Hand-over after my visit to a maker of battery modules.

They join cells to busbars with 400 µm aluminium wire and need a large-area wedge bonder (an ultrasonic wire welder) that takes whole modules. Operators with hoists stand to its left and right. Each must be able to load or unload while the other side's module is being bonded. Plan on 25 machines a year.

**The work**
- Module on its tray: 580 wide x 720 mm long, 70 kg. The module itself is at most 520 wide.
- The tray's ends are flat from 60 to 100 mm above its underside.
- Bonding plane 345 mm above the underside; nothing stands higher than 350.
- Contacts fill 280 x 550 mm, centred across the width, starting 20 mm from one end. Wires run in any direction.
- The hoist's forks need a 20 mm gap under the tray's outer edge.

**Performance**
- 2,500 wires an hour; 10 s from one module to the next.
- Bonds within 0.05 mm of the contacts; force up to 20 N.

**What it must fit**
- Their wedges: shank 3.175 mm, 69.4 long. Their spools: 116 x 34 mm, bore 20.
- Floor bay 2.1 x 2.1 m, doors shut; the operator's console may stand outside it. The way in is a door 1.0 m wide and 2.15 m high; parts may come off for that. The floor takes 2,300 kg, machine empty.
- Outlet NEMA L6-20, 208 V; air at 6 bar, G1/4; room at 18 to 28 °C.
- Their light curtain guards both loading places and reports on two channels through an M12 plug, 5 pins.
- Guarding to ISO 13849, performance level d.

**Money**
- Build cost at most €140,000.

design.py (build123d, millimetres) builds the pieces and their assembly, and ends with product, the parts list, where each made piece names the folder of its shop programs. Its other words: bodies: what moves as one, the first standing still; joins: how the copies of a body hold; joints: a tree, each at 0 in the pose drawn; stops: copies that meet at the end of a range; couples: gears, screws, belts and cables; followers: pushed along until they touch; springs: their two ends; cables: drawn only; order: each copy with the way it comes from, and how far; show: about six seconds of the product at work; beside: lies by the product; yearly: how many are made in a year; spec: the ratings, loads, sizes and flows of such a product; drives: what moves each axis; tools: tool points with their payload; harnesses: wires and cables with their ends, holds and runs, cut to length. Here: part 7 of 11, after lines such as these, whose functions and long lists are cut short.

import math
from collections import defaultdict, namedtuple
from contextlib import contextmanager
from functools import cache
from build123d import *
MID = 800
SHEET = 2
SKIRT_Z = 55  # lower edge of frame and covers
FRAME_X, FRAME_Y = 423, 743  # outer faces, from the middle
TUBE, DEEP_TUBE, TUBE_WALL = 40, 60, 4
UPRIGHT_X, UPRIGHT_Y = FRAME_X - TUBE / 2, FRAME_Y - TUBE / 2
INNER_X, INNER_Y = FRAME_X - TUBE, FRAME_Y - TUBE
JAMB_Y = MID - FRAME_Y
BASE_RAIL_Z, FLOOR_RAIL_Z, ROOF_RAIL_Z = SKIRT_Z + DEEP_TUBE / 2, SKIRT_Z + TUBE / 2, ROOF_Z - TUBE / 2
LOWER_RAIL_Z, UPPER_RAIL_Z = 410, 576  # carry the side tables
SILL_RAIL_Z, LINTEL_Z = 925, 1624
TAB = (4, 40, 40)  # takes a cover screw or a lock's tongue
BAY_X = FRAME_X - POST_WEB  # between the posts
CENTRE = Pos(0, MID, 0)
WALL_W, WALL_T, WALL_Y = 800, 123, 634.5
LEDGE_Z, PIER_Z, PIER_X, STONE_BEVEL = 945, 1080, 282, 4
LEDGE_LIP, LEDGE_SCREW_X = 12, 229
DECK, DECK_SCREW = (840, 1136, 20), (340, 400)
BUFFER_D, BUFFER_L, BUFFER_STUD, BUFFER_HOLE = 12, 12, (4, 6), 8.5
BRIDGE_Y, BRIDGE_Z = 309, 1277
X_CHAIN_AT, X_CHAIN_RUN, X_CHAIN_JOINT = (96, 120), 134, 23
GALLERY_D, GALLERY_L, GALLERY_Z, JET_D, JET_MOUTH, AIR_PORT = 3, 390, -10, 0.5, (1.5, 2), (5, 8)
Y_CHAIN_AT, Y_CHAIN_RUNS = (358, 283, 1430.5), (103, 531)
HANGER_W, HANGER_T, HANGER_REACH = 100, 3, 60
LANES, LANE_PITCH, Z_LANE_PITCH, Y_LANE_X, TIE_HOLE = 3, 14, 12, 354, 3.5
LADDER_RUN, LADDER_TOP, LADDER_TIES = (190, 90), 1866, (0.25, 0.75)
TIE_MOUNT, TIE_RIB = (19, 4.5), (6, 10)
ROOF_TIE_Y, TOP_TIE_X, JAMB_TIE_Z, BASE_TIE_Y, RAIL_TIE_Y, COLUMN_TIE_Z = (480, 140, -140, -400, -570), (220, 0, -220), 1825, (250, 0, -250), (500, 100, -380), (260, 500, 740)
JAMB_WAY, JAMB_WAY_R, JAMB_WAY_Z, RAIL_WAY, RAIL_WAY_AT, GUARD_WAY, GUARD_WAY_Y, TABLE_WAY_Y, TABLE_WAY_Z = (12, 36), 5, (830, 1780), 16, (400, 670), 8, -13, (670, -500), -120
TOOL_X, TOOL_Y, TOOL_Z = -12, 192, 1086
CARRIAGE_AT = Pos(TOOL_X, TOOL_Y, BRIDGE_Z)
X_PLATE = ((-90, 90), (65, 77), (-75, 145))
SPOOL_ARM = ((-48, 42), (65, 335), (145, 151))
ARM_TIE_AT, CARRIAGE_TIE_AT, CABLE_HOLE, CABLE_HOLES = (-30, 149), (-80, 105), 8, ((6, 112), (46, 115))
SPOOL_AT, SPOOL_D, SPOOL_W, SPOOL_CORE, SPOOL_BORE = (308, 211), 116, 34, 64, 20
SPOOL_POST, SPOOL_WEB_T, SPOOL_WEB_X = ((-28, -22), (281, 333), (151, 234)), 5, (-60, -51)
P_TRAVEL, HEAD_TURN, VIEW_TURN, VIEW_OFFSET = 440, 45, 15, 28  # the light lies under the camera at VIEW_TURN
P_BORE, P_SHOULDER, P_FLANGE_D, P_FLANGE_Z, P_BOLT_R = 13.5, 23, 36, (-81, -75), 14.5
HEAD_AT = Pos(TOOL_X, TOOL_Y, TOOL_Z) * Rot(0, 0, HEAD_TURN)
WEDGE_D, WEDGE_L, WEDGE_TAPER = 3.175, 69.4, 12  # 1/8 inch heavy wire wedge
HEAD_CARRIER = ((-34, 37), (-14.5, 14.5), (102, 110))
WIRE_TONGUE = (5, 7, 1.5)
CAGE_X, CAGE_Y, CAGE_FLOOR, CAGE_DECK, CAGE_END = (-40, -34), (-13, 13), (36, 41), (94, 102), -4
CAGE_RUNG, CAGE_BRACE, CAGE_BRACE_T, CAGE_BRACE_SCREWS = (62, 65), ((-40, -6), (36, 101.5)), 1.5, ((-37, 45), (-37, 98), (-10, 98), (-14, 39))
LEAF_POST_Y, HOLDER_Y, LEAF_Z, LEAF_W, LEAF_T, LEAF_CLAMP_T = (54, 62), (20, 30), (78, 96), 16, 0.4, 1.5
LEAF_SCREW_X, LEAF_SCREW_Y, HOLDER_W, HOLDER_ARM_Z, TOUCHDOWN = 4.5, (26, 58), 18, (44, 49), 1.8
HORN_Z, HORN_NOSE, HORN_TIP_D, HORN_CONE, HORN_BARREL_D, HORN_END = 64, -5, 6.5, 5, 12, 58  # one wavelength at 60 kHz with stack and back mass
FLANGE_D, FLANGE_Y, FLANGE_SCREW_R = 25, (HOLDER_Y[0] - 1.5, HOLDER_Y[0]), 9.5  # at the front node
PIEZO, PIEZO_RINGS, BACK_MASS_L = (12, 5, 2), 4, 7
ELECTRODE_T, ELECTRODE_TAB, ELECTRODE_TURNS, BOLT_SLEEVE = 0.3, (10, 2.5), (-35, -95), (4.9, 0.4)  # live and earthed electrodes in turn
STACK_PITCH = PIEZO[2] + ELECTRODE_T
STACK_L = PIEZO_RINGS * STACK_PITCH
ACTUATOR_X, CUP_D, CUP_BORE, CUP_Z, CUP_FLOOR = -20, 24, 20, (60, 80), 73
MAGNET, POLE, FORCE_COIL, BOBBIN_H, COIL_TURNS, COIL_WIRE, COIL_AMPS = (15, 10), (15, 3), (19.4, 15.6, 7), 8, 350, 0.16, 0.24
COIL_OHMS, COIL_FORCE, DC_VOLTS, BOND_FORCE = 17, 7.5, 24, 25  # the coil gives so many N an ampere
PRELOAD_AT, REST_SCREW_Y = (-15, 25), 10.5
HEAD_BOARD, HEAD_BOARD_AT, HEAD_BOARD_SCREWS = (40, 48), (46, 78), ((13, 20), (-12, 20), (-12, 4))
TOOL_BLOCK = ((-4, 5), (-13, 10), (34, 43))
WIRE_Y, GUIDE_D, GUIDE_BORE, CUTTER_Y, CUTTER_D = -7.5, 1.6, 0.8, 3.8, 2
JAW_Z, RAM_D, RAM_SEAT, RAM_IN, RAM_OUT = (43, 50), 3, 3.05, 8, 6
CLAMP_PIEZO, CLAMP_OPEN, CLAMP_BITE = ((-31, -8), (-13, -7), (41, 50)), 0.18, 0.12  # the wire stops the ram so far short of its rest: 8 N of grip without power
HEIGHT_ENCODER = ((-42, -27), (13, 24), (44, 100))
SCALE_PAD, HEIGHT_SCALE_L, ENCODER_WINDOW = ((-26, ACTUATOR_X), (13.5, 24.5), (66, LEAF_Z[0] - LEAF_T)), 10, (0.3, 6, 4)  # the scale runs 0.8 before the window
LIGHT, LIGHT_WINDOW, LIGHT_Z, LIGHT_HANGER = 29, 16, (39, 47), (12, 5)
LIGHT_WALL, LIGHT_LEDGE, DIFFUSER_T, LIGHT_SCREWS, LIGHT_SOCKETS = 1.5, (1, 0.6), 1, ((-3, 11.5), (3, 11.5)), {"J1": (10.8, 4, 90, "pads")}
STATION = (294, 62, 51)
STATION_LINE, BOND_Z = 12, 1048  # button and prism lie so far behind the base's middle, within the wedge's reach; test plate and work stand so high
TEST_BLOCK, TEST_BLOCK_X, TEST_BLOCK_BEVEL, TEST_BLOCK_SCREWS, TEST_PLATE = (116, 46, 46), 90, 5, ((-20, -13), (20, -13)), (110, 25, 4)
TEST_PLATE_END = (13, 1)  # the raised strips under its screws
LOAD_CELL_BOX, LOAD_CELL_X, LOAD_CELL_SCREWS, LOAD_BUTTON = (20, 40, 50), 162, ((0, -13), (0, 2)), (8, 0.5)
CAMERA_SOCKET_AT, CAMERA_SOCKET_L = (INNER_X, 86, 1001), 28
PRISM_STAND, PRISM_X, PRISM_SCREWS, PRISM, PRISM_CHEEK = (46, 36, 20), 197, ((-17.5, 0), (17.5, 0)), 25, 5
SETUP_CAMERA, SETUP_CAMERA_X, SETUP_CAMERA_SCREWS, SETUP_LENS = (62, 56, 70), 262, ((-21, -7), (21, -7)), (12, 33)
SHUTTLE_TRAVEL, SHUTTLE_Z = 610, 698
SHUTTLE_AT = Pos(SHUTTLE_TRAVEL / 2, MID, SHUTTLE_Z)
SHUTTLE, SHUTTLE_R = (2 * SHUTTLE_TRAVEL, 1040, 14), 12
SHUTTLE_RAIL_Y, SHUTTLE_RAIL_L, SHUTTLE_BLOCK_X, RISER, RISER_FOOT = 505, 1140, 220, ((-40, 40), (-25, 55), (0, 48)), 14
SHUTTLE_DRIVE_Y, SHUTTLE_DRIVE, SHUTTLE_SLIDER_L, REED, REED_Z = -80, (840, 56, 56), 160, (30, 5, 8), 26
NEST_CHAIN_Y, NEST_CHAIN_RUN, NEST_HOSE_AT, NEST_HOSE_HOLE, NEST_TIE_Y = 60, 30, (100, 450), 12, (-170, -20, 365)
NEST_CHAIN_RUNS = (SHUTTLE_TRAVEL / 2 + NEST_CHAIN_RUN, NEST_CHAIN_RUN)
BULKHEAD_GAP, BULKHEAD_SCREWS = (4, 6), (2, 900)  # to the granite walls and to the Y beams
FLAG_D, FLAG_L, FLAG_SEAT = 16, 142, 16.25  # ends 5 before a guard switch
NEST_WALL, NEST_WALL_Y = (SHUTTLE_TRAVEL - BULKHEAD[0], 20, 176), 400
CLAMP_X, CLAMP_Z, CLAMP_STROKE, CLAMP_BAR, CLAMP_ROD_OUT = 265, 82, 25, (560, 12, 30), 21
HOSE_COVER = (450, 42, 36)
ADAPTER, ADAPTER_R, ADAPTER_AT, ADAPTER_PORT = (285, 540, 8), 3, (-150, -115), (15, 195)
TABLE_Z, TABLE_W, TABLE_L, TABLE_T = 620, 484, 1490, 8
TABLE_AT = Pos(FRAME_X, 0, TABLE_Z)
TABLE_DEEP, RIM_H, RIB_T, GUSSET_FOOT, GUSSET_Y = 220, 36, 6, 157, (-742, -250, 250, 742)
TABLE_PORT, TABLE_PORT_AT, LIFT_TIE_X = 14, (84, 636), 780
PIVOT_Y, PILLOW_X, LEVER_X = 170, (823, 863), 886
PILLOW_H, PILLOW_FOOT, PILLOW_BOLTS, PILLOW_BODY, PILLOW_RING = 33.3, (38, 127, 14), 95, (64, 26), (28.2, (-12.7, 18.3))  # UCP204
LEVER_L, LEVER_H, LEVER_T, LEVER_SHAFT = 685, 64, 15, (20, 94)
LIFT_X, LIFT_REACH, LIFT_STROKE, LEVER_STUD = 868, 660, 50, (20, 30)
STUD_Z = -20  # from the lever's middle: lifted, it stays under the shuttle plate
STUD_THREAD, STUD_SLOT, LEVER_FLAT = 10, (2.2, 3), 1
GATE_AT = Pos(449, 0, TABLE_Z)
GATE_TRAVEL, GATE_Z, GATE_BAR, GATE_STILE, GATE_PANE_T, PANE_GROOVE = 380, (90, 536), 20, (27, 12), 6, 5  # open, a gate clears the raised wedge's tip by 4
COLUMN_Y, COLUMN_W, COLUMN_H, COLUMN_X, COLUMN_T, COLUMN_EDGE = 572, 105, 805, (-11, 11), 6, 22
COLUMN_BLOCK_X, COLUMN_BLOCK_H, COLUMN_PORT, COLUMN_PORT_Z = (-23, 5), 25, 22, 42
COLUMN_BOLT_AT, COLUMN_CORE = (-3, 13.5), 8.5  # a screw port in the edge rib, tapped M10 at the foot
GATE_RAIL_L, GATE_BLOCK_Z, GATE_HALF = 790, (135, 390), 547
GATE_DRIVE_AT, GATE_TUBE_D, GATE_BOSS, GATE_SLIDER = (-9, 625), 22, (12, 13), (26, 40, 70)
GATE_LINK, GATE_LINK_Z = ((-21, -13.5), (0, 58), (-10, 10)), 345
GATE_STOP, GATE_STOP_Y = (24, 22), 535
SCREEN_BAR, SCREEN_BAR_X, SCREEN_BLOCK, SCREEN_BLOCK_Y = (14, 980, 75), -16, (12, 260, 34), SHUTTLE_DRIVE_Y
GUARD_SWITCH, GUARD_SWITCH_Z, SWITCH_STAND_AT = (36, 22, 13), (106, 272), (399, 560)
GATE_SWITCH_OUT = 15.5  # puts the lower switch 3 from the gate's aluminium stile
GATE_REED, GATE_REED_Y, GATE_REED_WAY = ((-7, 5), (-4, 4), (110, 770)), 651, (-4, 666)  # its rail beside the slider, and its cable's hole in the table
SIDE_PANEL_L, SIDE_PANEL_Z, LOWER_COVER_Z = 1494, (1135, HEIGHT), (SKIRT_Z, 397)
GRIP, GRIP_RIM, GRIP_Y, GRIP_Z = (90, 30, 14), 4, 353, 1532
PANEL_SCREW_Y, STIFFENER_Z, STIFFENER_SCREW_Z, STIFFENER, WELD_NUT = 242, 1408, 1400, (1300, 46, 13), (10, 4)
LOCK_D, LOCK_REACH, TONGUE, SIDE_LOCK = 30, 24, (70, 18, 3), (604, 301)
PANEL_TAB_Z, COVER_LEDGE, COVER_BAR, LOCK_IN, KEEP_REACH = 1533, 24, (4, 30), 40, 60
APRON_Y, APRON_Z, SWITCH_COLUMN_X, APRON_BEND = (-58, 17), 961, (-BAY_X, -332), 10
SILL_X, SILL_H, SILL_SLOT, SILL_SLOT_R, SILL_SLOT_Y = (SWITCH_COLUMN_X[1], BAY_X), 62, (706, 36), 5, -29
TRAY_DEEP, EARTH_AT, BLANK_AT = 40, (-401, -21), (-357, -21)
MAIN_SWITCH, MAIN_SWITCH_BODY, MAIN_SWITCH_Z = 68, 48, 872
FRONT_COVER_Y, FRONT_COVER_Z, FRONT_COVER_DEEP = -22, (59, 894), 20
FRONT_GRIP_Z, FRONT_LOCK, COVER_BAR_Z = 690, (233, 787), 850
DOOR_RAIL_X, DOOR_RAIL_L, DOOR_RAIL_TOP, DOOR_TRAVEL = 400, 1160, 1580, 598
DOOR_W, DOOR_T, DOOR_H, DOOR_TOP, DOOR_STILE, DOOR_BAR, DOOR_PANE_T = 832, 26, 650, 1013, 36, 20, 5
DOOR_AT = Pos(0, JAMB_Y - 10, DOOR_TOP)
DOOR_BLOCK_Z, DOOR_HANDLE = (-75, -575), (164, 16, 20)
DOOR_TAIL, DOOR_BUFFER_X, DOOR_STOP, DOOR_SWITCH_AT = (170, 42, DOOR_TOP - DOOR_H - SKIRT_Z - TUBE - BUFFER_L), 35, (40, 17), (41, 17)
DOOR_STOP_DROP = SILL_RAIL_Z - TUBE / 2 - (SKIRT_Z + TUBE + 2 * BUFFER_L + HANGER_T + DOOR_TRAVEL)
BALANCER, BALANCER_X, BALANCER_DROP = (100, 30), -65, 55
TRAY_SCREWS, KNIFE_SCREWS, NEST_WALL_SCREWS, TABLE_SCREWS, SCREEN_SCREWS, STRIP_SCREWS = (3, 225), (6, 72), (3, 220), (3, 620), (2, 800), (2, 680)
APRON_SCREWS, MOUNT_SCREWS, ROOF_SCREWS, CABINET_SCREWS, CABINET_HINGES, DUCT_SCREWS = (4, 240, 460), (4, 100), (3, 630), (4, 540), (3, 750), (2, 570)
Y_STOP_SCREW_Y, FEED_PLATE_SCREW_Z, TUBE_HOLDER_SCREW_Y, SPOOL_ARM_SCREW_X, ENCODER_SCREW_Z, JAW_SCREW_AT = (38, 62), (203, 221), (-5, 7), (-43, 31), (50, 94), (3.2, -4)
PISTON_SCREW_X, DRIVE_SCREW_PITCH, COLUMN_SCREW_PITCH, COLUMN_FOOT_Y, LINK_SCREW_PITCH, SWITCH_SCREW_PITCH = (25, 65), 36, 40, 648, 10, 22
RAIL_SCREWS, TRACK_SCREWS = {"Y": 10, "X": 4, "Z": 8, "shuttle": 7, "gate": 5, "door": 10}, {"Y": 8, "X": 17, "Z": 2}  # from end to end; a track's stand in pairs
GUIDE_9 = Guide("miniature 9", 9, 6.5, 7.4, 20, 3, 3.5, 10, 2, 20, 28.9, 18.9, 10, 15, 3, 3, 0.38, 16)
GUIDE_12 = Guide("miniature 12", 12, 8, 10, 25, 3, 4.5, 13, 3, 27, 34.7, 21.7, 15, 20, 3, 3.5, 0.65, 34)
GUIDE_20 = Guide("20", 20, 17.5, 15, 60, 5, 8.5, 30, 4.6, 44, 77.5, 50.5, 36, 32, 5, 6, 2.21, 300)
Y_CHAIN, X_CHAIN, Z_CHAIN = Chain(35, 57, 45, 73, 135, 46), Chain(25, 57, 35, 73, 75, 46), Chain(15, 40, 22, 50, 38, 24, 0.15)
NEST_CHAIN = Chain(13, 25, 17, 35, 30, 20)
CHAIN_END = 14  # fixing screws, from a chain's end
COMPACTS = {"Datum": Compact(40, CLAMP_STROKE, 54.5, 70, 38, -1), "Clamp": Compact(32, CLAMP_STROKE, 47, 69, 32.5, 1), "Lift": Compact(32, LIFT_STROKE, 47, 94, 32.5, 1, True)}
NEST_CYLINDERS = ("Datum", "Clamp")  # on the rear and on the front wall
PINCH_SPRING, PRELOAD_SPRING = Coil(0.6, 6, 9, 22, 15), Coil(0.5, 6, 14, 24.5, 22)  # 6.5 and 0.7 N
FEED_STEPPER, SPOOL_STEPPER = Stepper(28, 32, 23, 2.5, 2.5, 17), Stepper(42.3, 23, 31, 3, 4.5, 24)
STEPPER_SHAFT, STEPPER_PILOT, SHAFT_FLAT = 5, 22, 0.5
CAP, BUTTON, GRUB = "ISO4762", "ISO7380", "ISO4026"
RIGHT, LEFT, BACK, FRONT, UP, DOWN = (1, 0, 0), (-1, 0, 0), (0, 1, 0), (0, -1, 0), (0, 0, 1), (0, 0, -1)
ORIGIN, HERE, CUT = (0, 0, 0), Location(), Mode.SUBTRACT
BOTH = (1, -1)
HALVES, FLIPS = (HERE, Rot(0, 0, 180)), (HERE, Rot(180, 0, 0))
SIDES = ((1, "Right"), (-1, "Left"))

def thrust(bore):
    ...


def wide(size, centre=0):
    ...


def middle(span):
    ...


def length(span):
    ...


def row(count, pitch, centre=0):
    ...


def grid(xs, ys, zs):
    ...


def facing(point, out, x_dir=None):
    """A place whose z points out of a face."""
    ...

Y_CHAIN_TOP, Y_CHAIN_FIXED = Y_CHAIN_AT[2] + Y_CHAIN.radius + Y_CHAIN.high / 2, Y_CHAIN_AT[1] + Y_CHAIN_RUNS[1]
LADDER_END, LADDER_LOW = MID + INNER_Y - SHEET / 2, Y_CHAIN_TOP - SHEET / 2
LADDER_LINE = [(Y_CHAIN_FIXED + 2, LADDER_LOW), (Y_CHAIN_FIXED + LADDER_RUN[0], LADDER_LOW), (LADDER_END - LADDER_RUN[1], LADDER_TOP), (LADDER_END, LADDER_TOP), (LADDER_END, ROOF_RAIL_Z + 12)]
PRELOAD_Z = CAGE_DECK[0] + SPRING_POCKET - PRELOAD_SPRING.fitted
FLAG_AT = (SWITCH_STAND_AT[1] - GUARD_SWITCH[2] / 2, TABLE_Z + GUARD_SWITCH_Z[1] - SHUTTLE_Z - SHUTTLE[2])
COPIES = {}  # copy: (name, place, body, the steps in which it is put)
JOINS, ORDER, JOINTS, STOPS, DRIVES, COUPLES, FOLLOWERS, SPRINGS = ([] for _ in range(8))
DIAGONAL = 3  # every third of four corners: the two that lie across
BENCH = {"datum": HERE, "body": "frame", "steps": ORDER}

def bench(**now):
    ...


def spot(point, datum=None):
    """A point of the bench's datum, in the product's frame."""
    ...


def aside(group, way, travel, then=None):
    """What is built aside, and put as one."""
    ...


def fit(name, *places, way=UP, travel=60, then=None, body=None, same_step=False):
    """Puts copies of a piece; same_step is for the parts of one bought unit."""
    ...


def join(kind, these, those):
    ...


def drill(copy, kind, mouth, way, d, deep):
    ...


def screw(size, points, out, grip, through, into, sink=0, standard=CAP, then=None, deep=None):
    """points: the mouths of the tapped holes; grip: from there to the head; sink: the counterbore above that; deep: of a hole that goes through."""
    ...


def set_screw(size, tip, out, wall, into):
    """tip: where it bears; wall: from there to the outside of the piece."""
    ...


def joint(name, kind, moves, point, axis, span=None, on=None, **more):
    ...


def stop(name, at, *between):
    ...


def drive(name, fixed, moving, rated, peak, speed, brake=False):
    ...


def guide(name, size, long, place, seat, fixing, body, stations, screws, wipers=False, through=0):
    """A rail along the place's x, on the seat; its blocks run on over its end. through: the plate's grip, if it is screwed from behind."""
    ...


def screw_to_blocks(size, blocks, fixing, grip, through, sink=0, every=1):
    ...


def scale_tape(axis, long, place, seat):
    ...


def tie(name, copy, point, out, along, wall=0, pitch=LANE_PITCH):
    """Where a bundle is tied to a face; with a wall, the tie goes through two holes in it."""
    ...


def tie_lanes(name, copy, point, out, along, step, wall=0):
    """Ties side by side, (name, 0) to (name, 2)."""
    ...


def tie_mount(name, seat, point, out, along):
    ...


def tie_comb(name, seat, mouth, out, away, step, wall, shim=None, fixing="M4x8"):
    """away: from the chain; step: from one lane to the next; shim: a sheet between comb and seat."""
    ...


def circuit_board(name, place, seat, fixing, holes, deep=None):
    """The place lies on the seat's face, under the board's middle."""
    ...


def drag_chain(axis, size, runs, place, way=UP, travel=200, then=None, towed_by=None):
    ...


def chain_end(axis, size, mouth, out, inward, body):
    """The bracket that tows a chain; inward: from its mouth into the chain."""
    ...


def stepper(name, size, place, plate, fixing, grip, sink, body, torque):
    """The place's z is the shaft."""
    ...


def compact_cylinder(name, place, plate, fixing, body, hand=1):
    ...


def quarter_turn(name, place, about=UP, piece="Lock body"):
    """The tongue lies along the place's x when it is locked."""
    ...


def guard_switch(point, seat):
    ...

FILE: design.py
def fit_spool(part):
    mouth = (X_CHAIN_AT[0] - X_CHAIN_RUN - TOOL_X, X_CHAIN_AT[1] + BRIDGE_Y - TOOL_Y)
    with aside("spool holder", UP, 200):
        arm, post, under = fit("Spool arm"), fit("Spool post"), SPOOL_ARM[2][0]
        tie_comb("arm comb", arm, (*mouth, under), DOWN, LEFT, BACK, length(SPOOL_ARM[2]))
        tie_lanes("arm", arm, (*ARM_TIE_AT, under), DOWN, RIGHT, (0, -LANE_PITCH, 0), length(SPOOL_ARM[2]))
        screw("M3x10", grid(middle(SPOOL_POST[0]), wide(30, SPOOL_AT[0]), SPOOL_POST[2][0]), DOWN, length(SPOOL_ARM[2]) - 3.2, arm, post, 3.2)
        stepper("Spool", SPOOL_STEPPER, facing((SPOOL_POST[0][0], *SPOOL_AT), RIGHT, UP), post, "M3x6", 2.8, 3.2, "spool", 0.16)
        with bench(datum=CARRIAGE_AT * facing((0, *SPOOL_AT), RIGHT, UP), body="spool"):
            set_screw("M3x4", (STEPPER_SHAFT / 2 - SHAFT_FLAT, 0, -10), RIGHT, 8, fit("Spool arbor"))
            fit("Wire spool")
            fit("Wound wire", same_step=True)
            fit("Spool nut", (0, 0, SPOOL_W / 2))
    screw("M4x16", grid(SPOOL_ARM_SCREW_X, middle(X_PLATE[1]), X_PLATE[2][1]), UP, length(SPOOL_ARM[2]), arm, part["carriage"])
    screw("M4x10", grid(mouth[0] + CHAIN_END, wide(36, mouth[1]), under), UP, length(SPOOL_ARM[2]), arm, part["upper run"], standard=BUTTON)


def fit_bond_head(part):
    under, top = HEAD_CARRIER[2]
    with aside("head carrier", DOWN, 60):
        carrier, y = fit("Head carrier"), LIGHT_SCREWS[0][1]
        hanger = fit("Light hanger", (VIEW_OFFSET, y, 0), way=DOWN)
        tie("carrier", carrier, (0, HEAD_CARRIER[1][1] + WIRE_TONGUE[1] - 3, under + WIRE_TONGUE[2]), UP, BACK)
        screw("M2x10", [(VIEW_OFFSET + x, y, under) for x, _ in LIGHT_SCREWS], UP, top - under - 2.2, carrier, hanger, 2.2)
        with aside("flash light", DOWN, 30), bench(datum=HEAD_AT * Pos(VIEW_OFFSET, 0, 0)):
            rim = fit("Light frame")
            join("glue", fit("Light diffuser", (0, 0, LIGHT_Z[0] + LIGHT_LEDGE[1])), rim)
            lamps = fit("Light board", facing((0, 0, LIGHT_Z[1]), DOWN, LEFT))
        screw("M2x10", [(VIEW_OFFSET + x, y, LIGHT_Z[1]) for x, _ in LIGHT_SCREWS], DOWN, length(LIGHT_Z) - 2.2, [rim, lamps], hanger, 2.2)
    screw("M3x10", [(*polar(P_BOLT_R, a), top) for a in range(45, 360, 90)], DOWN, top - under - 3.2, carrier, part["shaft"], 3.2)
    with aside("bond head", LEFT, 100):
        frame = fit("Head frame")
        with aside("actuator", FRONT, 60):
            cup = fit("Magnet cup", (ACTUATOR_X, 0, 0))
            magnet = join("glue", fit("Force magnet", (ACTUATOR_X, 0, CUP_FLOOR), way=DOWN), cup)
            join("glue", fit("Pole piece", (ACTUATOR_X, 0, CUP_FLOOR - MAGNET[1]), way=DOWN), magnet)
            coil = fit("Force coil", (ACTUATOR_X, 0, HOLDER_ARM_Z[1] + BOBBIN_H), way=DOWN, body="transducer")
            bobbin = join("glue", fit("Coil bobbin", (ACTUATOR_X, 0, HOLDER_ARM_Z[1]), way=DOWN, body="transducer"), coil)
        screw("M3x10", [(ACTUATOR_X, 0, CAGE_DECK[0])], UP, length(CAGE_DECK) - 3.2, frame, cup, 3.2)
        with bench(body="transducer"):
            holder = fit("Transducer holder", way=BACK, travel=100)
            scale_tape("Height", HEIGHT_SCALE_L, facing((SCALE_PAD[0][0], *map(middle, SCALE_PAD[1:])), LEFT, UP), holder)
            seat = (*PRELOAD_AT, PRELOAD_Z)
            SPRINGS.append({"copy": fit("Preload spring", seat, way=LEFT, body="head"), "from": ["transducer", spot(seat)], "to": ["head", spot((*PRELOAD_AT, PRELOAD_Z + PRELOAD_SPRING.fitted))]})
            stop("touchdown", 0, holder, set_screw("M2.5x8", (ACTUATOR_X, REST_SCREW_Y, HOLDER_ARM_Z[0]), DOWN, HOLDER_ARM_Z[0] - CAGE_FLOOR[0], frame))
            screw("M2.5x8", [(ACTUATOR_X, 0, HOLDER_ARM_Z[1])], DOWN, 2.3, holder, bobbin, 2.7)
        near, far = LEAF_SCREW_Y
        lower = fit("Leaf spring", (0, 0, LEAF_Z[0] - LEAF_T), way=RIGHT)
        spacer = fit("Leaf spacer", (0, near, LEAF_Z[0]), body="transducer")
        upper = fit("Leaf spring", (0, 0, LEAF_Z[1]))
        clamp = fit("Leaf clamp", (0, near, LEAF_Z[1] + LEAF_T), body="transducer")
        screw("M2x25", grid(wide(2 * LEAF_SCREW_X), near, LEAF_Z[0] - LEAF_T), UP, length(LEAF_Z) + 2 * LEAF_T + LEAF_CLAMP_T, [clamp, upper, spacer, lower], holder)
        for z, under_clamp, way, leaf in ((LEAF_Z[1], LEAF_Z[1] + LEAF_T, UP, upper), (LEAF_Z[0], LEAF_Z[0] - LEAF_T - LEAF_CLAMP_T, DOWN, lower)):
            screw("M2x6", grid(wide(2 * LEAF_SCREW_X), far, z), way, LEAF_T + LEAF_CLAMP_T, [fit("Leaf clamp", (0, far, under_clamp), way=way), leaf], frame)
        with bench(body="transducer"):
            with aside("transducer", RIGHT, 40), bench(datum=HEAD_AT * facing((0, 0, HORN_Z), BACK, LEFT)):
                horn = fit("Horn")
                fit("Bolt sleeve", (0, 0, HORN_END))
                for k in range(PIEZO_RINGS):
                    z = HORN_END + k * STACK_PITCH
                    fit("Piezo ring", (0, 0, z))
                    fit("Electrode", Pos(0, 0, z + PIEZO[2]) * Rot(0, 0, ELECTRODE_TURNS[k % 2]))
                screw("M4x25", [(0, 0, HORN_END)], UP, STACK_L + BACK_MASS_L, fit("Back mass", (0, 0, HORN_END + STACK_L)), horn)
            screw("M2.5x8", grid(0, FLANGE_Y[1], wide(2 * FLANGE_SCREW_R, HORN_Z)), FRONT, length(FLANGE_Y), horn, holder, deep=length(HOLDER_Y))
        screw("M2x12", grid(middle(CAGE_X), CAGE_Y[1], ENCODER_SCREW_Z), BACK, length(HEIGHT_ENCODER[1]) - 2.5, fit("Height encoder", way=BACK), frame, 2.5)
        circuit_board("Head board", facing((ACTUATOR_X, *HEAD_BOARD_AT), LEFT, FRONT), frame, "M2.5x8", HEAD_BOARD_SCREWS)
        x, y, z = CLAMP_PIEZO
        with aside("wire clamp", FRONT, 30):
            case = fit("Clamp actuator")
            ram = fit("Clamp ram", facing((x[1], middle(y), middle(JAW_Z)), RIGHT), body="jaw", same_step=True)
            join("glue", fit("Moving jaw", way=RIGHT, body="jaw"), ram)
        screw("M2x6", grid((x[0] + 3, x[0] + 10), middle(y), z[0]), DOWN, length(CAGE_FLOOR) - 2.2, frame, case, 2.2)
        x, y, z = TOOL_BLOCK
        tools = fit("Tool block", way=RIGHT)
        screw("M2x12", grid(x[0], (y[0] + 2, y[1] - 2.5), middle(CAGE_FLOOR)), RIGHT, length(x), tools, frame)
        screw("M2x16", [(*JAW_SCREW_AT, z[1])], DOWN, length(z), tools, fit("Fixed jaw", way=RIGHT))
        fit("Wedge", way=DOWN, travel=80, body="transducer")
        set_screw("M2.5x3", (0, -WEDGE_D / 2, HORN_Z), FRONT, -HORN_NOSE - WEDGE_D / 2, horn)
        fit("Cutter", (0, CUTTER_Y, 0), way=DOWN)
        fit("Wire guide", way=DOWN)
        for d, at in ((CUTTER_D, CUTTER_Y), (GUIDE_D, WIRE_Y)):
            set_screw("M2x3", (d / 2, at, middle(CAGE_FLOOR)), RIGHT, x[1] - d / 2, tools)
        screw("M2x6", [(x, CAGE_Y[0], z) for x, z in CAGE_BRACE_SCREWS], FRONT, CAGE_BRACE_T, fit("Head brace", way=FRONT), frame)
    screw("M3x12", grid(CAGE_X[1], wide(14), middle(HEAD_CARRIER[2])), LEFT, length(CAGE_X), frame, carrier)
    join("press", fit("Head tube", way=None), "Fixed jaw-1")
    joint("touchdown", "slide", "transducer", ORIGIN, UP, (0, TOUCHDOWN))
    # Spring and weight press with 1.6 N at touchdown, which the coil lifts off for a soft landing with 0.21 A. The leaves add 31 N a mm, and the coil trims by up to 1.8 N: 25 N at BOND_TRAVEL.
    drive("touchdown", magnet, coil, round(COIL_FORCE * COIL_AMPS, 1), round(COIL_FORCE * DC_VOLTS / COIL_OHMS, 1), 100)
    for leaf, z in ((lower, LEAF_Z[0]), (upper, LEAF_Z[1])):
        SPRINGS.append({"copy": leaf, "from": ["head", spot((0, far, z))], "to": ["transducer", spot((0, near, z))]})
    joint("wire clamp", "slide", "jaw", (0, WIRE_Y, middle(JAW_Z)), LEFT, (-CLAMP_BITE, CLAMP_OPEN))
    drive("wire clamp", case, ram, 20, 20, 100)


def fit_station(part):
    w, deep, high = STATION
    base = fit("Station base", (w / 2, deep / 2, 0))
    with bench(datum=CENTRE * Pos(0, -WALL_Y, LEDGE_Z)):
        screw("M6x40", grid((0, LEDGE_SCREW_X), 0, 0), UP, 28, [base, part["ledge", -1]], part["wall", -1], high + SHEET - 28)
    for name, size, at, holes, long in (("Test block", TEST_BLOCK, TEST_BLOCK_X, TEST_BLOCK_SCREWS, 60), ("Set-up camera", SETUP_CAMERA, SETUP_CAMERA_X, SETUP_CAMERA_SCREWS, 60),
                                        ("Prism stand", PRISM_STAND, PRISM_X, PRISM_SCREWS, 20), ("Load cell", LOAD_CELL_BOX, LOAD_CELL_X, LOAD_CELL_SCREWS, 60)):
        grip, mid = min(size[2] - (0 if name == "Test block" else 4.4), long - 6), deep / 2 + (STATION_LINE if name == "Prism stand" else 0)
        part[name] = fit(name, (at, mid, high))
        screw(f"M4x{long}", [(at + x, mid + y, high) for x, y in holes], UP, grip, part[name], base, size[2] - grip)
    join("glue", fit("Prism", (PRISM_X, deep / 2 + STATION_LINE, high + PRISM_STAND[2]), travel=30), part["Prism stand"])
    y, top = (deep + TEST_BLOCK[1] - TEST_PLATE[1]) / 2, high + TEST_BLOCK[2]
    screw("M3x8", grid(wide(TEST_PLATE[0] - TEST_PLATE_END[0], TEST_BLOCK_X), y, top), UP, TEST_PLATE[2], fit("Test plate", (TEST_BLOCK_X, y, top), way=BACK), part["Test block"], TEST_PLATE_END[1], BUTTON)
    with bench(datum=HERE):
        drill(part["upright", 1, -1], "tap", CAMERA_SOCKET_AT, RIGHT, 8, TUBE_WALL)
        fit("Camera socket", facing(CAMERA_SOCKET_AT, LEFT), way=LEFT)


def fit_y_chains(part):
    x, y, z = Y_CHAIN_AT
    low, high = (Vector(0, *corner) for corner in LADDER_LINE[1:3])
    slope = (high - low).normalized()
    below = slope.cross(Vector(RIGHT))
    for (s, side), half in zip(SIDES, HALVES):
        chain = drag_chain("Y", Y_CHAIN, Y_CHAIN_RUNS, Pos(s * x, y - MID, z) * Rot(0, 0, -90), UP, Y_CHAIN.high + 2, (s * 200, 300, 0))
        with bench(datum=CENTRE * half):
            hanger = fit("Chain hanger", (INNER_X, 0, Y_CHAIN_TOP), way=LEFT)
            screw("M6x12", grid(INNER_X, wide(50), ROOF_RAIL_Z), LEFT, HANGER_T, hanger, part["Roof rail", s], standard=BUTTON)
            screw("M5x8", grid((x - 22, x + 8), 0, Y_CHAIN_TOP), UP, HANGER_T, hanger, chain, standard=BUTTON)
        with bench(datum=Pos(s * Y_LANE_X, 0, 0)):
            ladder, step = fit("Cable ladder", way=(-s, 0, 0)), (s * LANE_PITCH, 0, 0)
            screw("M6x12", [(0, MID + INNER_Y, ROOF_RAIL_Z)], FRONT, SHEET, ladder, "Cross rail-4", standard=BUTTON)
            tie_comb(f"{side} hanger", hanger, (0, Y_CHAIN_FIXED, Y_CHAIN_TOP), DOWN, BACK, (s, 0, 0), HANGER_T, ladder)
            tie_lanes(f"{side} ladder foot", ladder, low - (0, 2 * LANE_PITCH, SHEET / 2), DOWN, FRONT, step, SHEET)
            for k, share in enumerate(LADDER_TIES):
                tie_lanes(f"{side} ladder {k}", ladder, low + (high - low) * share + below * SHEET / 2, below, -slope, step, SHEET)
            tie_lanes(f"{side} ladder top", ladder, (0, LADDER_END - LADDER_RUN[1] / 3, LADDER_TOP - SHEET / 2), DOWN, FRONT, step, SHEET)

def fit_shuttle(part):
    t, deck = SHUTTLE[2], TABLE_Z - SHUTTLE_Z
    inside, outside = wide(SHUTTLE_TRAVEL)
    barrel = fit("Shuttle cylinder", (inside, SHUTTLE_DRIVE_Y, deck), body="frame")
    piston = fit("Shuttle piston", (0, SHUTTLE_DRIVE_Y, deck), same_step=True)
    screw("M6x40", grid(wide(SHUTTLE_DRIVE[0] - 30, inside), wide(DRIVE_SCREW_PITCH, SHUTTLE_DRIVE_Y), deck), UP, 26, barrel, part["deck"], SHUTTLE_DRIVE[2] - 26, then=(0, 0, 50))
    with bench(body="frame"):
        chain = drag_chain("Nest", NEST_CHAIN, NEST_CHAIN_RUNS, (NEST_CHAIN_RUN, NEST_CHAIN_Y, deck + NEST_CHAIN.high / 2 + NEST_CHAIN.radius), travel=90)
        screw("M3x8", grid(inside + CHAIN_END, wide(18, NEST_CHAIN_Y), deck), UP, 2, chain, part["deck"], NEST_CHAIN.high - 2, BUTTON)
        tie_mount("deck", part["deck"], (inside - TIE_MOUNT[0], NEST_CHAIN_Y, deck), UP, RIGHT)
        tie_mount("deck end", part["deck"], (2 * inside, NEST_CHAIN_Y, deck), UP, LEFT)
    link = chain_end("Nest", NEST_CHAIN, (0, NEST_CHAIN_Y, 0), DOWN, RIGHT, "shuttle")
    risers = []
    with aside("shuttle", UP, BULKHEAD_GAP[1] - 1, (1400, 0, 0)):
        plate = fit("Shuttle plate")
        tie_mount("shuttle", plate, (-TIE_MOUNT[0], NEST_CHAIN_Y, 0), DOWN, RIGHT)
        for s in BOTH:
            for k, y in enumerate(NEST_TIE_Y):
                tie_mount(("nest", s, k), plate, (s * NEST_HOSE_AT[0], y, 0), DOWN, BACK if y > NEST_CHAIN_Y else FRONT)
        for s, half in zip(BOTH, HALVES):
            stations = wide(2 * SHUTTLE_BLOCK_X, inside)
            blocks = guide("Shuttle rail", GUIDE_20, SHUTTLE_RAIL_L, facing((0, s * SHUTTLE_RAIL_Y, 0), DOWN, RIGHT), plate, "M5x16", "frame", stations, RAIL_SCREWS["shuttle"], through=t - 6)
            for x, copy in zip(stations, blocks):
                risers.append(fit("Riser", Pos(x, s * SHUTTLE_RAIL_Y, deck) * half, way=DOWN, body="frame"))
                screw_to_blocks(GUIDE_20, [copy], "M5x25", 20, risers[-1], RISER[2][1] - 20)
        with bench(datum=SHUTTLE_AT * Pos(*ADAPTER_AT, t)):
            screw("M4x12", grid(wide(ADAPTER[0] - 30), wide(ADAPTER[1] - 30), 0), UP, ADAPTER[2] - 4.4, fit("Adapter plate"), plate, 4.4)
            fit("Push-in fitting", (*ADAPTER_PORT, ADAPTER[2]))
        bulkhead = fit("Bulkhead", (0, 0, t))
        screw("M5x20", grid(0, row(*BULKHEAD_SCREWS), t), DOWN, t - 5.5, plate, bulkhead, 5.5)
        join("glue", fit("Bulkhead flag", facing((0, FLAG_AT[0], t + FLAG_AT[1]), RIGHT), way=RIGHT, travel=FLAG_L), bulkhead)
        for x, nest in ((inside, "left"), (outside, "right")):
            for half, end, kind in zip(HALVES, ("rear", "front"), NEST_CYLINDERS):
                with bench(datum=SHUTTLE_AT * Pos(x, 0, t) * half * Pos(0, NEST_WALL_Y, 0)):
                    fit_nest_wall(plate, f"{nest} {end} clamp", kind)
    for riser in risers:
        with bench(datum=COPIES[riser][1]):
            screw("M8x30", grid(wide(50), RISER[1][1] - 14, 0), UP, RISER_FOOT, riser, part["deck"])
    screw("M6x20", grid(PISTON_SCREW_X, wide(DRIVE_SCREW_PITCH, SHUTTLE_DRIVE_Y), 0), UP, t - 6.5, plate, piston, 6.5)
    screw("M3x12", grid(CHAIN_END, wide(18, NEST_CHAIN_Y), 0), UP, t - 5, plate, link, 5, deep=3)
    # The controller moves it only while the reed switches report both gates up and both levers down, and the Y scales the bridge at the front, clear of the bulkhead.
    joint("shuttle", "slide", "shuttle", ORIGIN, RIGHT, (-SHUTTLE_TRAVEL, 0), "frame", after={"left gate": GATE_TRAVEL})
    drive("shuttle", barrel, piston, thrust(32), thrust(32), 300)


def fit_nest_wall(plate, body, kind):
    """The rear bar has the larger cylinders: it runs to the end of its stroke, and is the datum that the front bar presses the work against."""
    _, t, high = NEST_WALL
    wall = fit("Nest wall")
    screw("M6x20", grid(row(*NEST_WALL_SCREWS), 0, 0), DOWN, SHUTTLE[2] - 6.5, plate, wall, 6.5)
    pairs = [compact_cylinder(kind, facing((x, t / 2, CLAMP_Z), FRONT, UP), wall, "M5x80", body) for x in wide(2 * CLAMP_X)]
    tip = t / 2 - CLAMP_ROD_OUT
    bar = fit("Clamp bar", (0, tip - CLAMP_BAR[1] / 2, CLAMP_Z), way=FRONT, body=body)
    for x, (_, rod) in zip(wide(2 * CLAMP_X), pairs):
        screw("M8x12", [(x, tip, CLAMP_Z)], FRONT, CLAMP_BAR[1] - 8.5, bar, rod, 8.5, deep=12)  # ISO 21287, bores 32 and 40: the rod is tapped M8, 12 deep
    cover = fit("Hose cover", (0, 0, high))
    screw("M5x10", grid(wide(HOSE_COVER[0] - 60), 0, high), UP, SHEET, cover, wall, standard=BUTTON)
    for k, x in enumerate(wide(HOSE_COVER[0] / 2)):
        tie((cover, k), cover, (x, HOSE_COVER[1] - 17, high), DOWN, RIGHT, SHEET, 8)
    joint(body, "slide", body, (0, tip, CLAMP_Z), FRONT, (0, CLAMP_STROKE))
    force = 2 * thrust(COMPACTS[kind].bore)  # two cylinders
    drive(body, *pairs[0], force, force, 100)


def fit_table(part, s, side, half):
    out, body, z = (s, 0, 0), f"{side.lower()} lever", TABLE_Z + PILLOW_H
    with aside(f"{side.lower()} table", out, 100):
        top = part["table", s] = fit(f"{side} table top", (s * FRAME_X, MID, TABLE_Z))
        with bench(datum=CENTRE * half * TABLE_AT):
            back = join("weld", fit("Table back", way=DOWN), top)
            rim = join("weld", fit("Table rim", way=DOWN), top)
            for y in GUSSET_Y:
                gusset = "Right front gusset" if s > 0 and y == GUSSET_Y[0] else "Table gusset"
                join("weld", fit(gusset, (0, y, 0), way=DOWN, travel=TABLE_DEEP), [top, back, rim])
        with bench(datum=CENTRE * half * GATE_AT):
            fit_screen(top, s)
        for y in TABLE_WAY_Y:
            drill(back, "clear", (s * FRAME_X, MID + y, TABLE_Z + TABLE_WAY_Z), out, TABLE_PORT, RIB_T)
        tie_mount(f"{side} lift", top, (s * LIFT_TIE_X, MID + TABLE_WAY_Y[1], TABLE_Z - TABLE_T), DOWN, out)
    with bench(datum=CENTRE * half * TABLE_AT):
        for name, height in (("Upper table rail", UPPER_RAIL_Z), ("Lower table rail", LOWER_RAIL_Z + 12)):
            screw("M8x16", grid(0, row(*TABLE_SCREWS), height - TABLE_Z), RIGHT, RIB_T, back, part[name, s])
    rings = []
    for x in PILLOW_X:
        housing = fit("Pillow block", (s * x, PIVOT_Y, TABLE_Z))
        rings.append(fit("Pillow ring", facing((s * x, PIVOT_Y, z), out, UP), body=body, same_step=True))
        screw("M10x25", grid(s * x, wide(PILLOW_BOLTS, PIVOT_Y), TABLE_Z), UP, PILLOW_FOOT[2], housing, top)
    case, rod = compact_cylinder("Lift", facing((s * LIFT_X, PIVOT_Y + LIFT_REACH, TABLE_Z - TABLE_T), UP, FRONT), top, "M5x100", f"{side.lower()} lift", s)
    with bench(body=body):
        fit("Lever shaft", facing((s * (LEVER_X + LEVER_T), PIVOT_Y, z), out, UP), way=out, travel=LEVER_SHAFT[1])
        for x, ring in zip(PILLOW_X, rings):
            set_screw("M4x4", (s * (x + PILLOW_RING[1][1] - 2.8), PIVOT_Y, z + LEVER_SHAFT[0] / 2), UP, 4.1, ring)
        with aside(body, out, 60):
            lever = fit("Lever", (s * (LEVER_X + LEVER_T / 2), PIVOT_Y, z))
            stud = fit("Lever stud", facing((s * LEVER_X, PIVOT_Y + LIFT_REACH, z + STUD_Z), (-s, 0, 0)), way=(-s, 0, 0))
        set_screw("M8x12", (s * (LEVER_X + LEVER_T / 2), PIVOT_Y, z + LEVER_SHAFT[0] / 2 - LEVER_FLAT), UP, (LEVER_H - LEVER_SHAFT[0]) / 2 + LEVER_FLAT, lever)
    joint(f"{side.lower()} lift", "slide", f"{side.lower()} lift", (s * LIFT_X, PIVOT_Y + LIFT_REACH, TABLE_Z), UP, (0, LIFT_STROKE))
    drive(f"{side.lower()} lift", case, rod, thrust(32), thrust(32), 100)
    joint(body, "hinge", body, (s * LEVER_X, PIVOT_Y, z), RIGHT, (0, math.degrees(math.asin(LIFT_STROKE / LIFT_REACH))))
    FOLLOWERS.append({"joint": body, "between": [stud, rod], "toward": -1})


def fit_gate(part, s, body, lift):
    """lift: how far it stands open."""
    table, mid = part["table", s], middle(GATE_Z) + lift
    bar_z = length(GATE_Z) / 2 - (GATE_BAR - PANE_GROOVE) / 2
    with aside(f"{body} unit", UP, 30, (100, 0, 0)):
        with bench(datum=BENCH["datum"] * Pos(0, 0, mid), body=body):
            low = Pos(0, 0, -length(GATE_Z) / 2) * Rot(0, 0, 90)
            lower, pane, upper = fit("Gate bar", low), fit("Gate pane"), fit("Gate bar", FLIPS[1] * low)
            bars = join("glue", [lower, upper], pane)  # with elastic glazing adhesive
            stiles = []
            for sy, flip in zip(BOTH, FLIPS):
                stiles.append(fit("Gate stile", flip * Pos(0, GATE_HALF, 0), way=(0, sy, 0)))
                for bar, z in zip(bars, wide(2 * bar_z)):
                    screw("M5x20", [(0, sy * GATE_HALF, z)], (0, sy, 0), GATE_STILE[1] - 5.5, stiles[-1], bar, 5.5)
        feet = []
        for sy, flip, stile in zip(BOTH, FLIPS, stiles):
            with bench(datum=BENCH["datum"] * Pos(0, 0, COLUMN_H / 2) * flip):
                feet.append(fit_gate_column(stile, body, sy, lift, sy == s))
    drill(table, "clear", (GATE_REED_WAY[0], s * GATE_REED_WAY[1], 0), DOWN, TABLE_PORT, TABLE_T)
    for sy, (column, foot) in zip(BOTH, feet):
        screw("M10x25", [(COLUMN_BOLT_AT[0], sy * (COLUMN_Y + COLUMN_BOLT_AT[1]), 0)], DOWN, TABLE_T, table, column)  # 200 N at the column's top give it 11.5 kN
        screw("M6x20", [(GATE_DRIVE_AT[0], sy * COLUMN_FOOT_Y, 0)], DOWN, TABLE_T, table, foot)
        rest = fit("Gate stop", (0, sy * GATE_STOP_Y, 0), way=RIGHT)
        screw("M6x20", [(0, sy * GATE_STOP_Y, 0)], DOWN, TABLE_T, table, rest)
    joint(body, "slide", body, (0, 0, mid), UP, (-lift, GATE_TRAVEL - lift), **({"after": {"left gate": GATE_TRAVEL, "shuttle": -SHUTTLE_TRAVEL}} if lift else {}))
    stop(body, -lift, bars[0], rest)


def fit_gate_column(stile, body, sy, lift, driven):
    """The rear column holds the cylinder and two blocks; one block steadies the gate's other end. The left column's datum is turned over, so heights count with sy."""
    x, y = GATE_DRIVE_AT
    gate, slider, link, *pair = (sy * (z + lift - COLUMN_H / 2) for z in (middle(GATE_Z), COLUMN_H - COLUMN_BLOCK_H - GATE_SLIDER[2] / 2 - GATE_TRAVEL, GATE_LINK_Z, *GATE_BLOCK_Z))
    with aside(f"{body}, {dict(SIDES)[sy].lower()} column", BACK, 60):
        column, ends = fit(f"{dict(SIDES)[sy]} gate column", (0, COLUMN_Y, 0)), []
        seats = list(zip(FLIPS, wide(COLUMN_H - COLUMN_BLOCK_H)))
        for flip, z in seats if driven else [seats[sy < 0]]:
            ends.append(fit("Column block", Pos(0, y, 0) * flip * Pos(0, 0, -COLUMN_H / 2), way=LEFT))
            screw("M4x12", grid(COLUMN_X[1] - COLUMN_T, wide(COLUMN_SCREW_PITCH, y), z), RIGHT, COLUMN_T, column, ends[-1], standard=BUTTON)
        if driven:
            with aside(f"{body} cylinder", LEFT, 60):
                barrel = fit("Gate cylinder", Pos(x, y, 0) * FLIPS[sy < 0])
                runner = fit("Gate slider", (x, y, slider), body=body, same_step=True)
                arm = fit("Gate link", (0, GATE_HALF, link), way=FRONT, body=body)
                screw("M4x12", grid(-5, GATE_HALF + GATE_LINK[1][1], wide(LINK_SCREW_PITCH, link)), FRONT, 6, arm, runner)
            for end, s in zip(ends[::-1], BOTH):
                screw("M8x30", [(x, y, s * (COLUMN_H / 2 - COLUMN_BLOCK_H))], (0, 0, s), COLUMN_BLOCK_H - 9, end, barrel, 9)
            port = (x + GATE_BOSS[1], y, sy * (COLUMN_PORT_Z - COLUMN_H / 2))
            drill(barrel, "tap", port, LEFT, *AIR_PORT)
            fit("Holding valve", facing(port, RIGHT, (0, 0, sy)), way=RIGHT)
            join("glue", fit("Gate reed switch", Pos(0, GATE_REED_Y, 0) * FLIPS[sy < 0] * Pos(0, 0, -COLUMN_H / 2), way=LEFT, travel=30), column)
            drive(body, barrel, runner, thrust(20), thrust(20), 200, brake=True)  # the holding valve
        blocks = guide("Gate rail", GUIDE_12, GATE_RAIL_L, facing((0, COLUMN_Y, 0), FRONT, UP), column, "M3x8", body, pair if driven else [gate], RAIL_SCREWS["gate"])
    screw_to_blocks(GUIDE_12, blocks, "M3x12", GATE_STILE[1] - 3, stile, 3, DIAGONAL)
    if driven:
        screw("M4x12", grid(GATE_LINK[0][1], GATE_HALF + GATE_STILE[1] / 2, wide(LINK_SCREW_PITCH, link)), LEFT, length(GATE_LINK[0]) - 4.4, arm, stile, 4.4)
    return column, ends[driven and sy < 0]


def fit_screen(table, s):
    bar = fit("Screen bar", (SCREEN_BAR_X, 0, 0))
    screw("M4x16", grid(SCREEN_BAR_X, row(*SCREEN_SCREWS), 0), DOWN, TABLE_T, table, bar)
    face, y, z = SCREEN_BAR_X + SCREEN_BAR[0] / 2, s * SCREEN_BLOCK_Y, SCREEN_BAR[2] - SCREEN_BLOCK[2]
    pad = fit("Screen block", (face + SCREEN_BLOCK[0] / 2, y, z), way=RIGHT)
    screw("M5x16", grid(face, wide(SCREEN_BLOCK[1] - 40, y), z + SCREEN_BLOCK[2] / 2), RIGHT, SCREEN_BLOCK[0] - 5.5, pad, bar, 5.5)


def fit_gate_switches(part, s):
    """The lower switch looks out at the shut gate, the upper one in at the bulkhead's flag."""
    with bench(datum=CENTRE * Pos(s * SWITCH_STAND_AT[0], SWITCH_STAND_AT[1], TABLE_Z)):
        stand = fit("Switch stand", way=(s, 0, 0))
        screw("M5x10", grid(wide(SWITCH_SCREW_PITCH), -21, 0), UP, HANGER_T, stand, part["deck"], standard=BUTTON)
        for x, z in zip((s * GATE_SWITCH_OUT, 0), GUARD_SWITCH_Z):
            guard_switch((x, 0, z), stand)
        for copy, z, deep in ((stand, HANGER_T, HANGER_T), (part["deck"], 0, DECK[2]), (part["Upper table rail", s], UPPER_RAIL_Z + TUBE / 2 - TABLE_Z, TUBE)):
            drill(copy, "clear", (0, GUARD_WAY_Y, z), DOWN, GUARD_WAY, deep)


def fit_side_covers(part, s, side):
    with aside(f"{side} panel", RIGHT, 60):
        panel = fit("Side panel", (FRAME_X, 0, SIDE_PANEL_Z[0]))
        channel = fit("Panel stiffener", (FRAME_X, 0, STIFFENER_Z), way=LEFT)
        for at in grid(FRAME_X - SHEET, wide(2 * PANEL_SCREW_Y), STIFFENER_SCREW_Z):
            nut = join("weld", fit("Weld nut", facing(at, LEFT), way=LEFT), channel)
            screw("M5x10", [at], RIGHT, 2 * SHEET, [panel, channel], nut, standard=BUTTON, deep=WELD_NUT[1])
        join("snap", fit("Recessed grip", *[facing((FRAME_X + SHEET, y, GRIP_Z), RIGHT, BACK) for y in wide(2 * GRIP_Y)], way=RIGHT), panel)
    screw("M5x8", grid(FRAME_X, wide(2 * PANEL_SCREW_Y) + wide(2 * INNER_Y - TAB[1]), ROOF_RAIL_Z), RIGHT, SHEET, panel, part["Roof rail", s], standard=BUTTON)
    for sy in BOTH:
        screw("M5x8", [(FRAME_X, sy * (INNER_Y - TAB[1] / 2), PANEL_TAB_Z)], RIGHT, SHEET, panel, part["tab", s, s * sy], standard=BUTTON)
    with aside(f"{side} cover", RIGHT, 60):
        cover = fit("Lower cover", (FRAME_X, 0, SKIRT_Z))
        join("rests", join("weld", fit("Cover ledge", (FRAME_X, 0, SKIRT_Z + DEEP_TUBE), way=LEFT), cover), part["Base rail", s])
    for sy in BOTH:
        quarter_turn(f"{side} {'rear' if s == sy else 'front'} lock", facing((FRAME_X + SHEET, sy * SIDE_LOCK[0], SIDE_LOCK[1]), RIGHT, (0, sy, 0)))


def fit_front_door(part):
    y, sill = MID - UPRIGHT_Y, SILL_RAIL_Z - TUBE / 2
    screw("M4x8", grid(row(*STRIP_SCREWS), y, sill + TUBE), UP, SHEET, fit("Sill strip", (0, y + 2, sill + TUBE), way=FRONT), part["sill"], standard=BUTTON)
    floor = (DOOR_BUFFER_X, y, SKIRT_Z + TUBE)
    drill(part["floor"], "tap", floor, DOWN, *BUFFER_STUD)
    lower = fit("Buffer", floor)
    hanger = fit("Door stop", (DOOR_BUFFER_X, y, sill), way=FRONT)
    screw("M5x8", grid(wide(24, DOOR_BUFFER_X), y - 4, sill), DOWN, HANGER_T, hanger, part["sill"], standard=BUTTON)
    guard_switch((DOOR_BUFFER_X + DOOR_SWITCH_AT[0], y + DOOR_STOP[1] - HANGER_T / 2, sill - DOOR_STOP_DROP + DOOR_SWITCH_AT[1]), hanger)  # sees the tail's foot when the door is shut
    upper = fit("Buffer", facing((DOOR_BUFFER_X, y, sill - DOOR_STOP_DROP), DOWN), way=DOWN)
    axle = (BALANCER_X, y, sill - BALANCER_DROP)
    case = fit("Balancer case", (BALANCER_X, y, sill), way=FRONT)
    drum = fit("Balancer drum", facing(axle, BACK), body="balancer", same_step=True)
    screw("M5x8", grid(wide(BALANCER[0] + 22, BALANCER_X), y, sill), DOWN, HANGER_T, case, part["sill"], standard=BUTTON)
    rail_z = DOOR_RAIL_TOP - DOOR_RAIL_L / 2
    blocks = {s: guide("Door rail", GUIDE_9, DOOR_RAIL_L, facing((s * DOOR_RAIL_X, JAMB_Y, rail_z), FRONT, UP), part["upright", s, -1], "M3x8", "front door",
                       [DOOR_TOP + z - rail_z for z in DOOR_BLOCK_Z], RAIL_SCREWS["door"]) for s in BOTH}
    with bench(datum=DOOR_AT, body="front door"):
        with aside("front door", FRONT, 150):
            with bench(datum=DOOR_AT * Pos(0, -DOOR_T / 2, -DOOR_H / 2)):
                low = Pos(0, 0, -DOOR_H / 2)
                bars = [fit("Door bottom bar", low), fit("Door pane"), fit("Door top bar", FLIPS[1] * low)][::2]
                stiles = {}
                for s in BOTH:
                    stiles[s] = fit("Door stile", Rot(0, 180 * (s < 0), 0) * Pos(DOOR_W / 2, DOOR_T / 2, 0), way=(s, 0, 0))
                    for bar, z in zip(bars, wide(DOOR_H - DOOR_BAR + PANE_GROOVE)):
                        screw("M5x40", [(s * (DOOR_W / 2 - DOOR_STILE), 0, z)], (s, 0, 0), DOOR_STILE - 10, stiles[s], bar, 10)
            handle = fit("Door handle", (0, -DOOR_T, -DOOR_BAR / 2), way=FRONT)
            screw("M4x25", grid(wide(DOOR_HANDLE[0] - 36), -DOOR_T, -DOOR_BAR / 2), BACK, DOOR_T - 9, bars[1], handle, 9)
            tail = fit("Door tail", (0, 0, -DOOR_H), way=BACK)
            screw("M4x12", grid(wide(DOOR_TAIL[0] - 30), 0, 8 - DOOR_H), BACK, HANGER_T, tail, bars[0], standard=BUTTON)
    for s in BOTH:
        screw_to_blocks(GUIDE_9, blocks[s], "M3x20", 17.5, stiles[s], DOOR_T - 17.5, DIAGONAL)
    joint("front door", "slide", "front door", (0, JAMB_Y, DOOR_TOP), UP, (0, DOOR_TRAVEL), holds_by=[case, drum])
    stop("front door", 0, tail, lower)
    stop("front door", DOOR_TRAVEL, tail, upper)
    joint("balancer", "hinge", "balancer", axle, FRONT)
    COUPLES.append({"follows": "balancer", "drive": "front door", "ratio": 360 / (math.pi * BALANCER[0]), "cable": True})


def fit_apron(part):
    inner, face = SWITCH_COLUMN_X[1], APRON_Y[0]
    with bench(datum=Pos(0, 0, APRON_Z)):
        with aside("apron", FRONT, 100):
            column = fit("Switch column")
            outer = join("weld", fit("Outer column cheek", (SHEET / 2 - BAY_X, 0, 0), way=LEFT), column)
            cheek = join("weld", fit("Inner column cheek", (inner - SHEET / 2, 0, 0), way=RIGHT), column)
            sill = join("weld", fit("Sill", way=RIGHT), column)
            join("weld", fit("Sill tray", way=BACK, travel=80), [sill, cheek])
            end = join("weld", fit("Sill cheek", (BAY_X - SHEET / 2, 0, 0), way=RIGHT), sill)
            strap = join("weld", fit("Apron strap", (BAY_X, 0, 0), way=RIGHT), end)
            x, (t, broad) = middle(SILL_X) - COVER_BAR[0] / 2, COVER_BAR
            bars = [fit("Lock bar", (x, FRONT_COVER_Y + LOCK_REACH - t / 2, COVER_BAR_Z - APRON_Z), way=BACK),
                    fit("Cover bar", Pos(x, FRONT_COVER_Y + broad / 2, SKIRT_Z + t / 2 - APRON_Z) * Rot(90, 0, 0), way=BACK)]
            join("weld", bars, [cheek, strap])
            for k, z in enumerate(COLUMN_TIE_Z):
                tie(("column", k), cheek, (inner - SHEET, -8, z - APRON_Z), LEFT, UP, SHEET)
            with bench(datum=HERE):
                part["mount caps"] = fit_console_mount(column)
                join("glue", fit("Cover magnet", facing((middle(SILL_X), FRONT_COVER_Y + SHEET, COVER_BAR_Z), BACK), way=FRONT, travel=20), bars[0])
                fit_front_cover(bars[1])
            fit("Earth socket", (*EARTH_AT, 0))
            fit("Bush nut", facing((*EARTH_AT, -SHEET), DOWN), way=DOWN, travel=12, then=(0, 80, 0))
            with bench(datum=facing((middle(SWITCH_COLUMN_X), face, MAIN_SWITCH_Z), FRONT, RIGHT)):
                switch, knob = fit("Main switch"), fit("Main switch knob", body="main switch", same_step=True)
                screw("M4x6", grid(wide(MAIN_SWITCH_BODY), wide(MAIN_SWITCH_BODY), 0), DOWN, SHEET, column, switch, standard=BUTTON)
                joint("main switch", "hinge", "main switch", ORIGIN, DOWN, (0, 90), holds_by=[switch, knob])
            join("snap", fit("Blanking plug", (*BLANK_AT, 0)), column)
    screw("M5x6", grid(-BAY_X, 0, row(*APRON_SCREWS)), RIGHT, SHEET, outer, part["web", -1, -1], standard=BUTTON)
    screw("M5x8", grid(BAY_X, 8, row(*APRON_SCREWS)), LEFT, COVER_BAR[0], strap, part["web", 1, -1], standard=BUTTON, then=(-40, 7, 0))
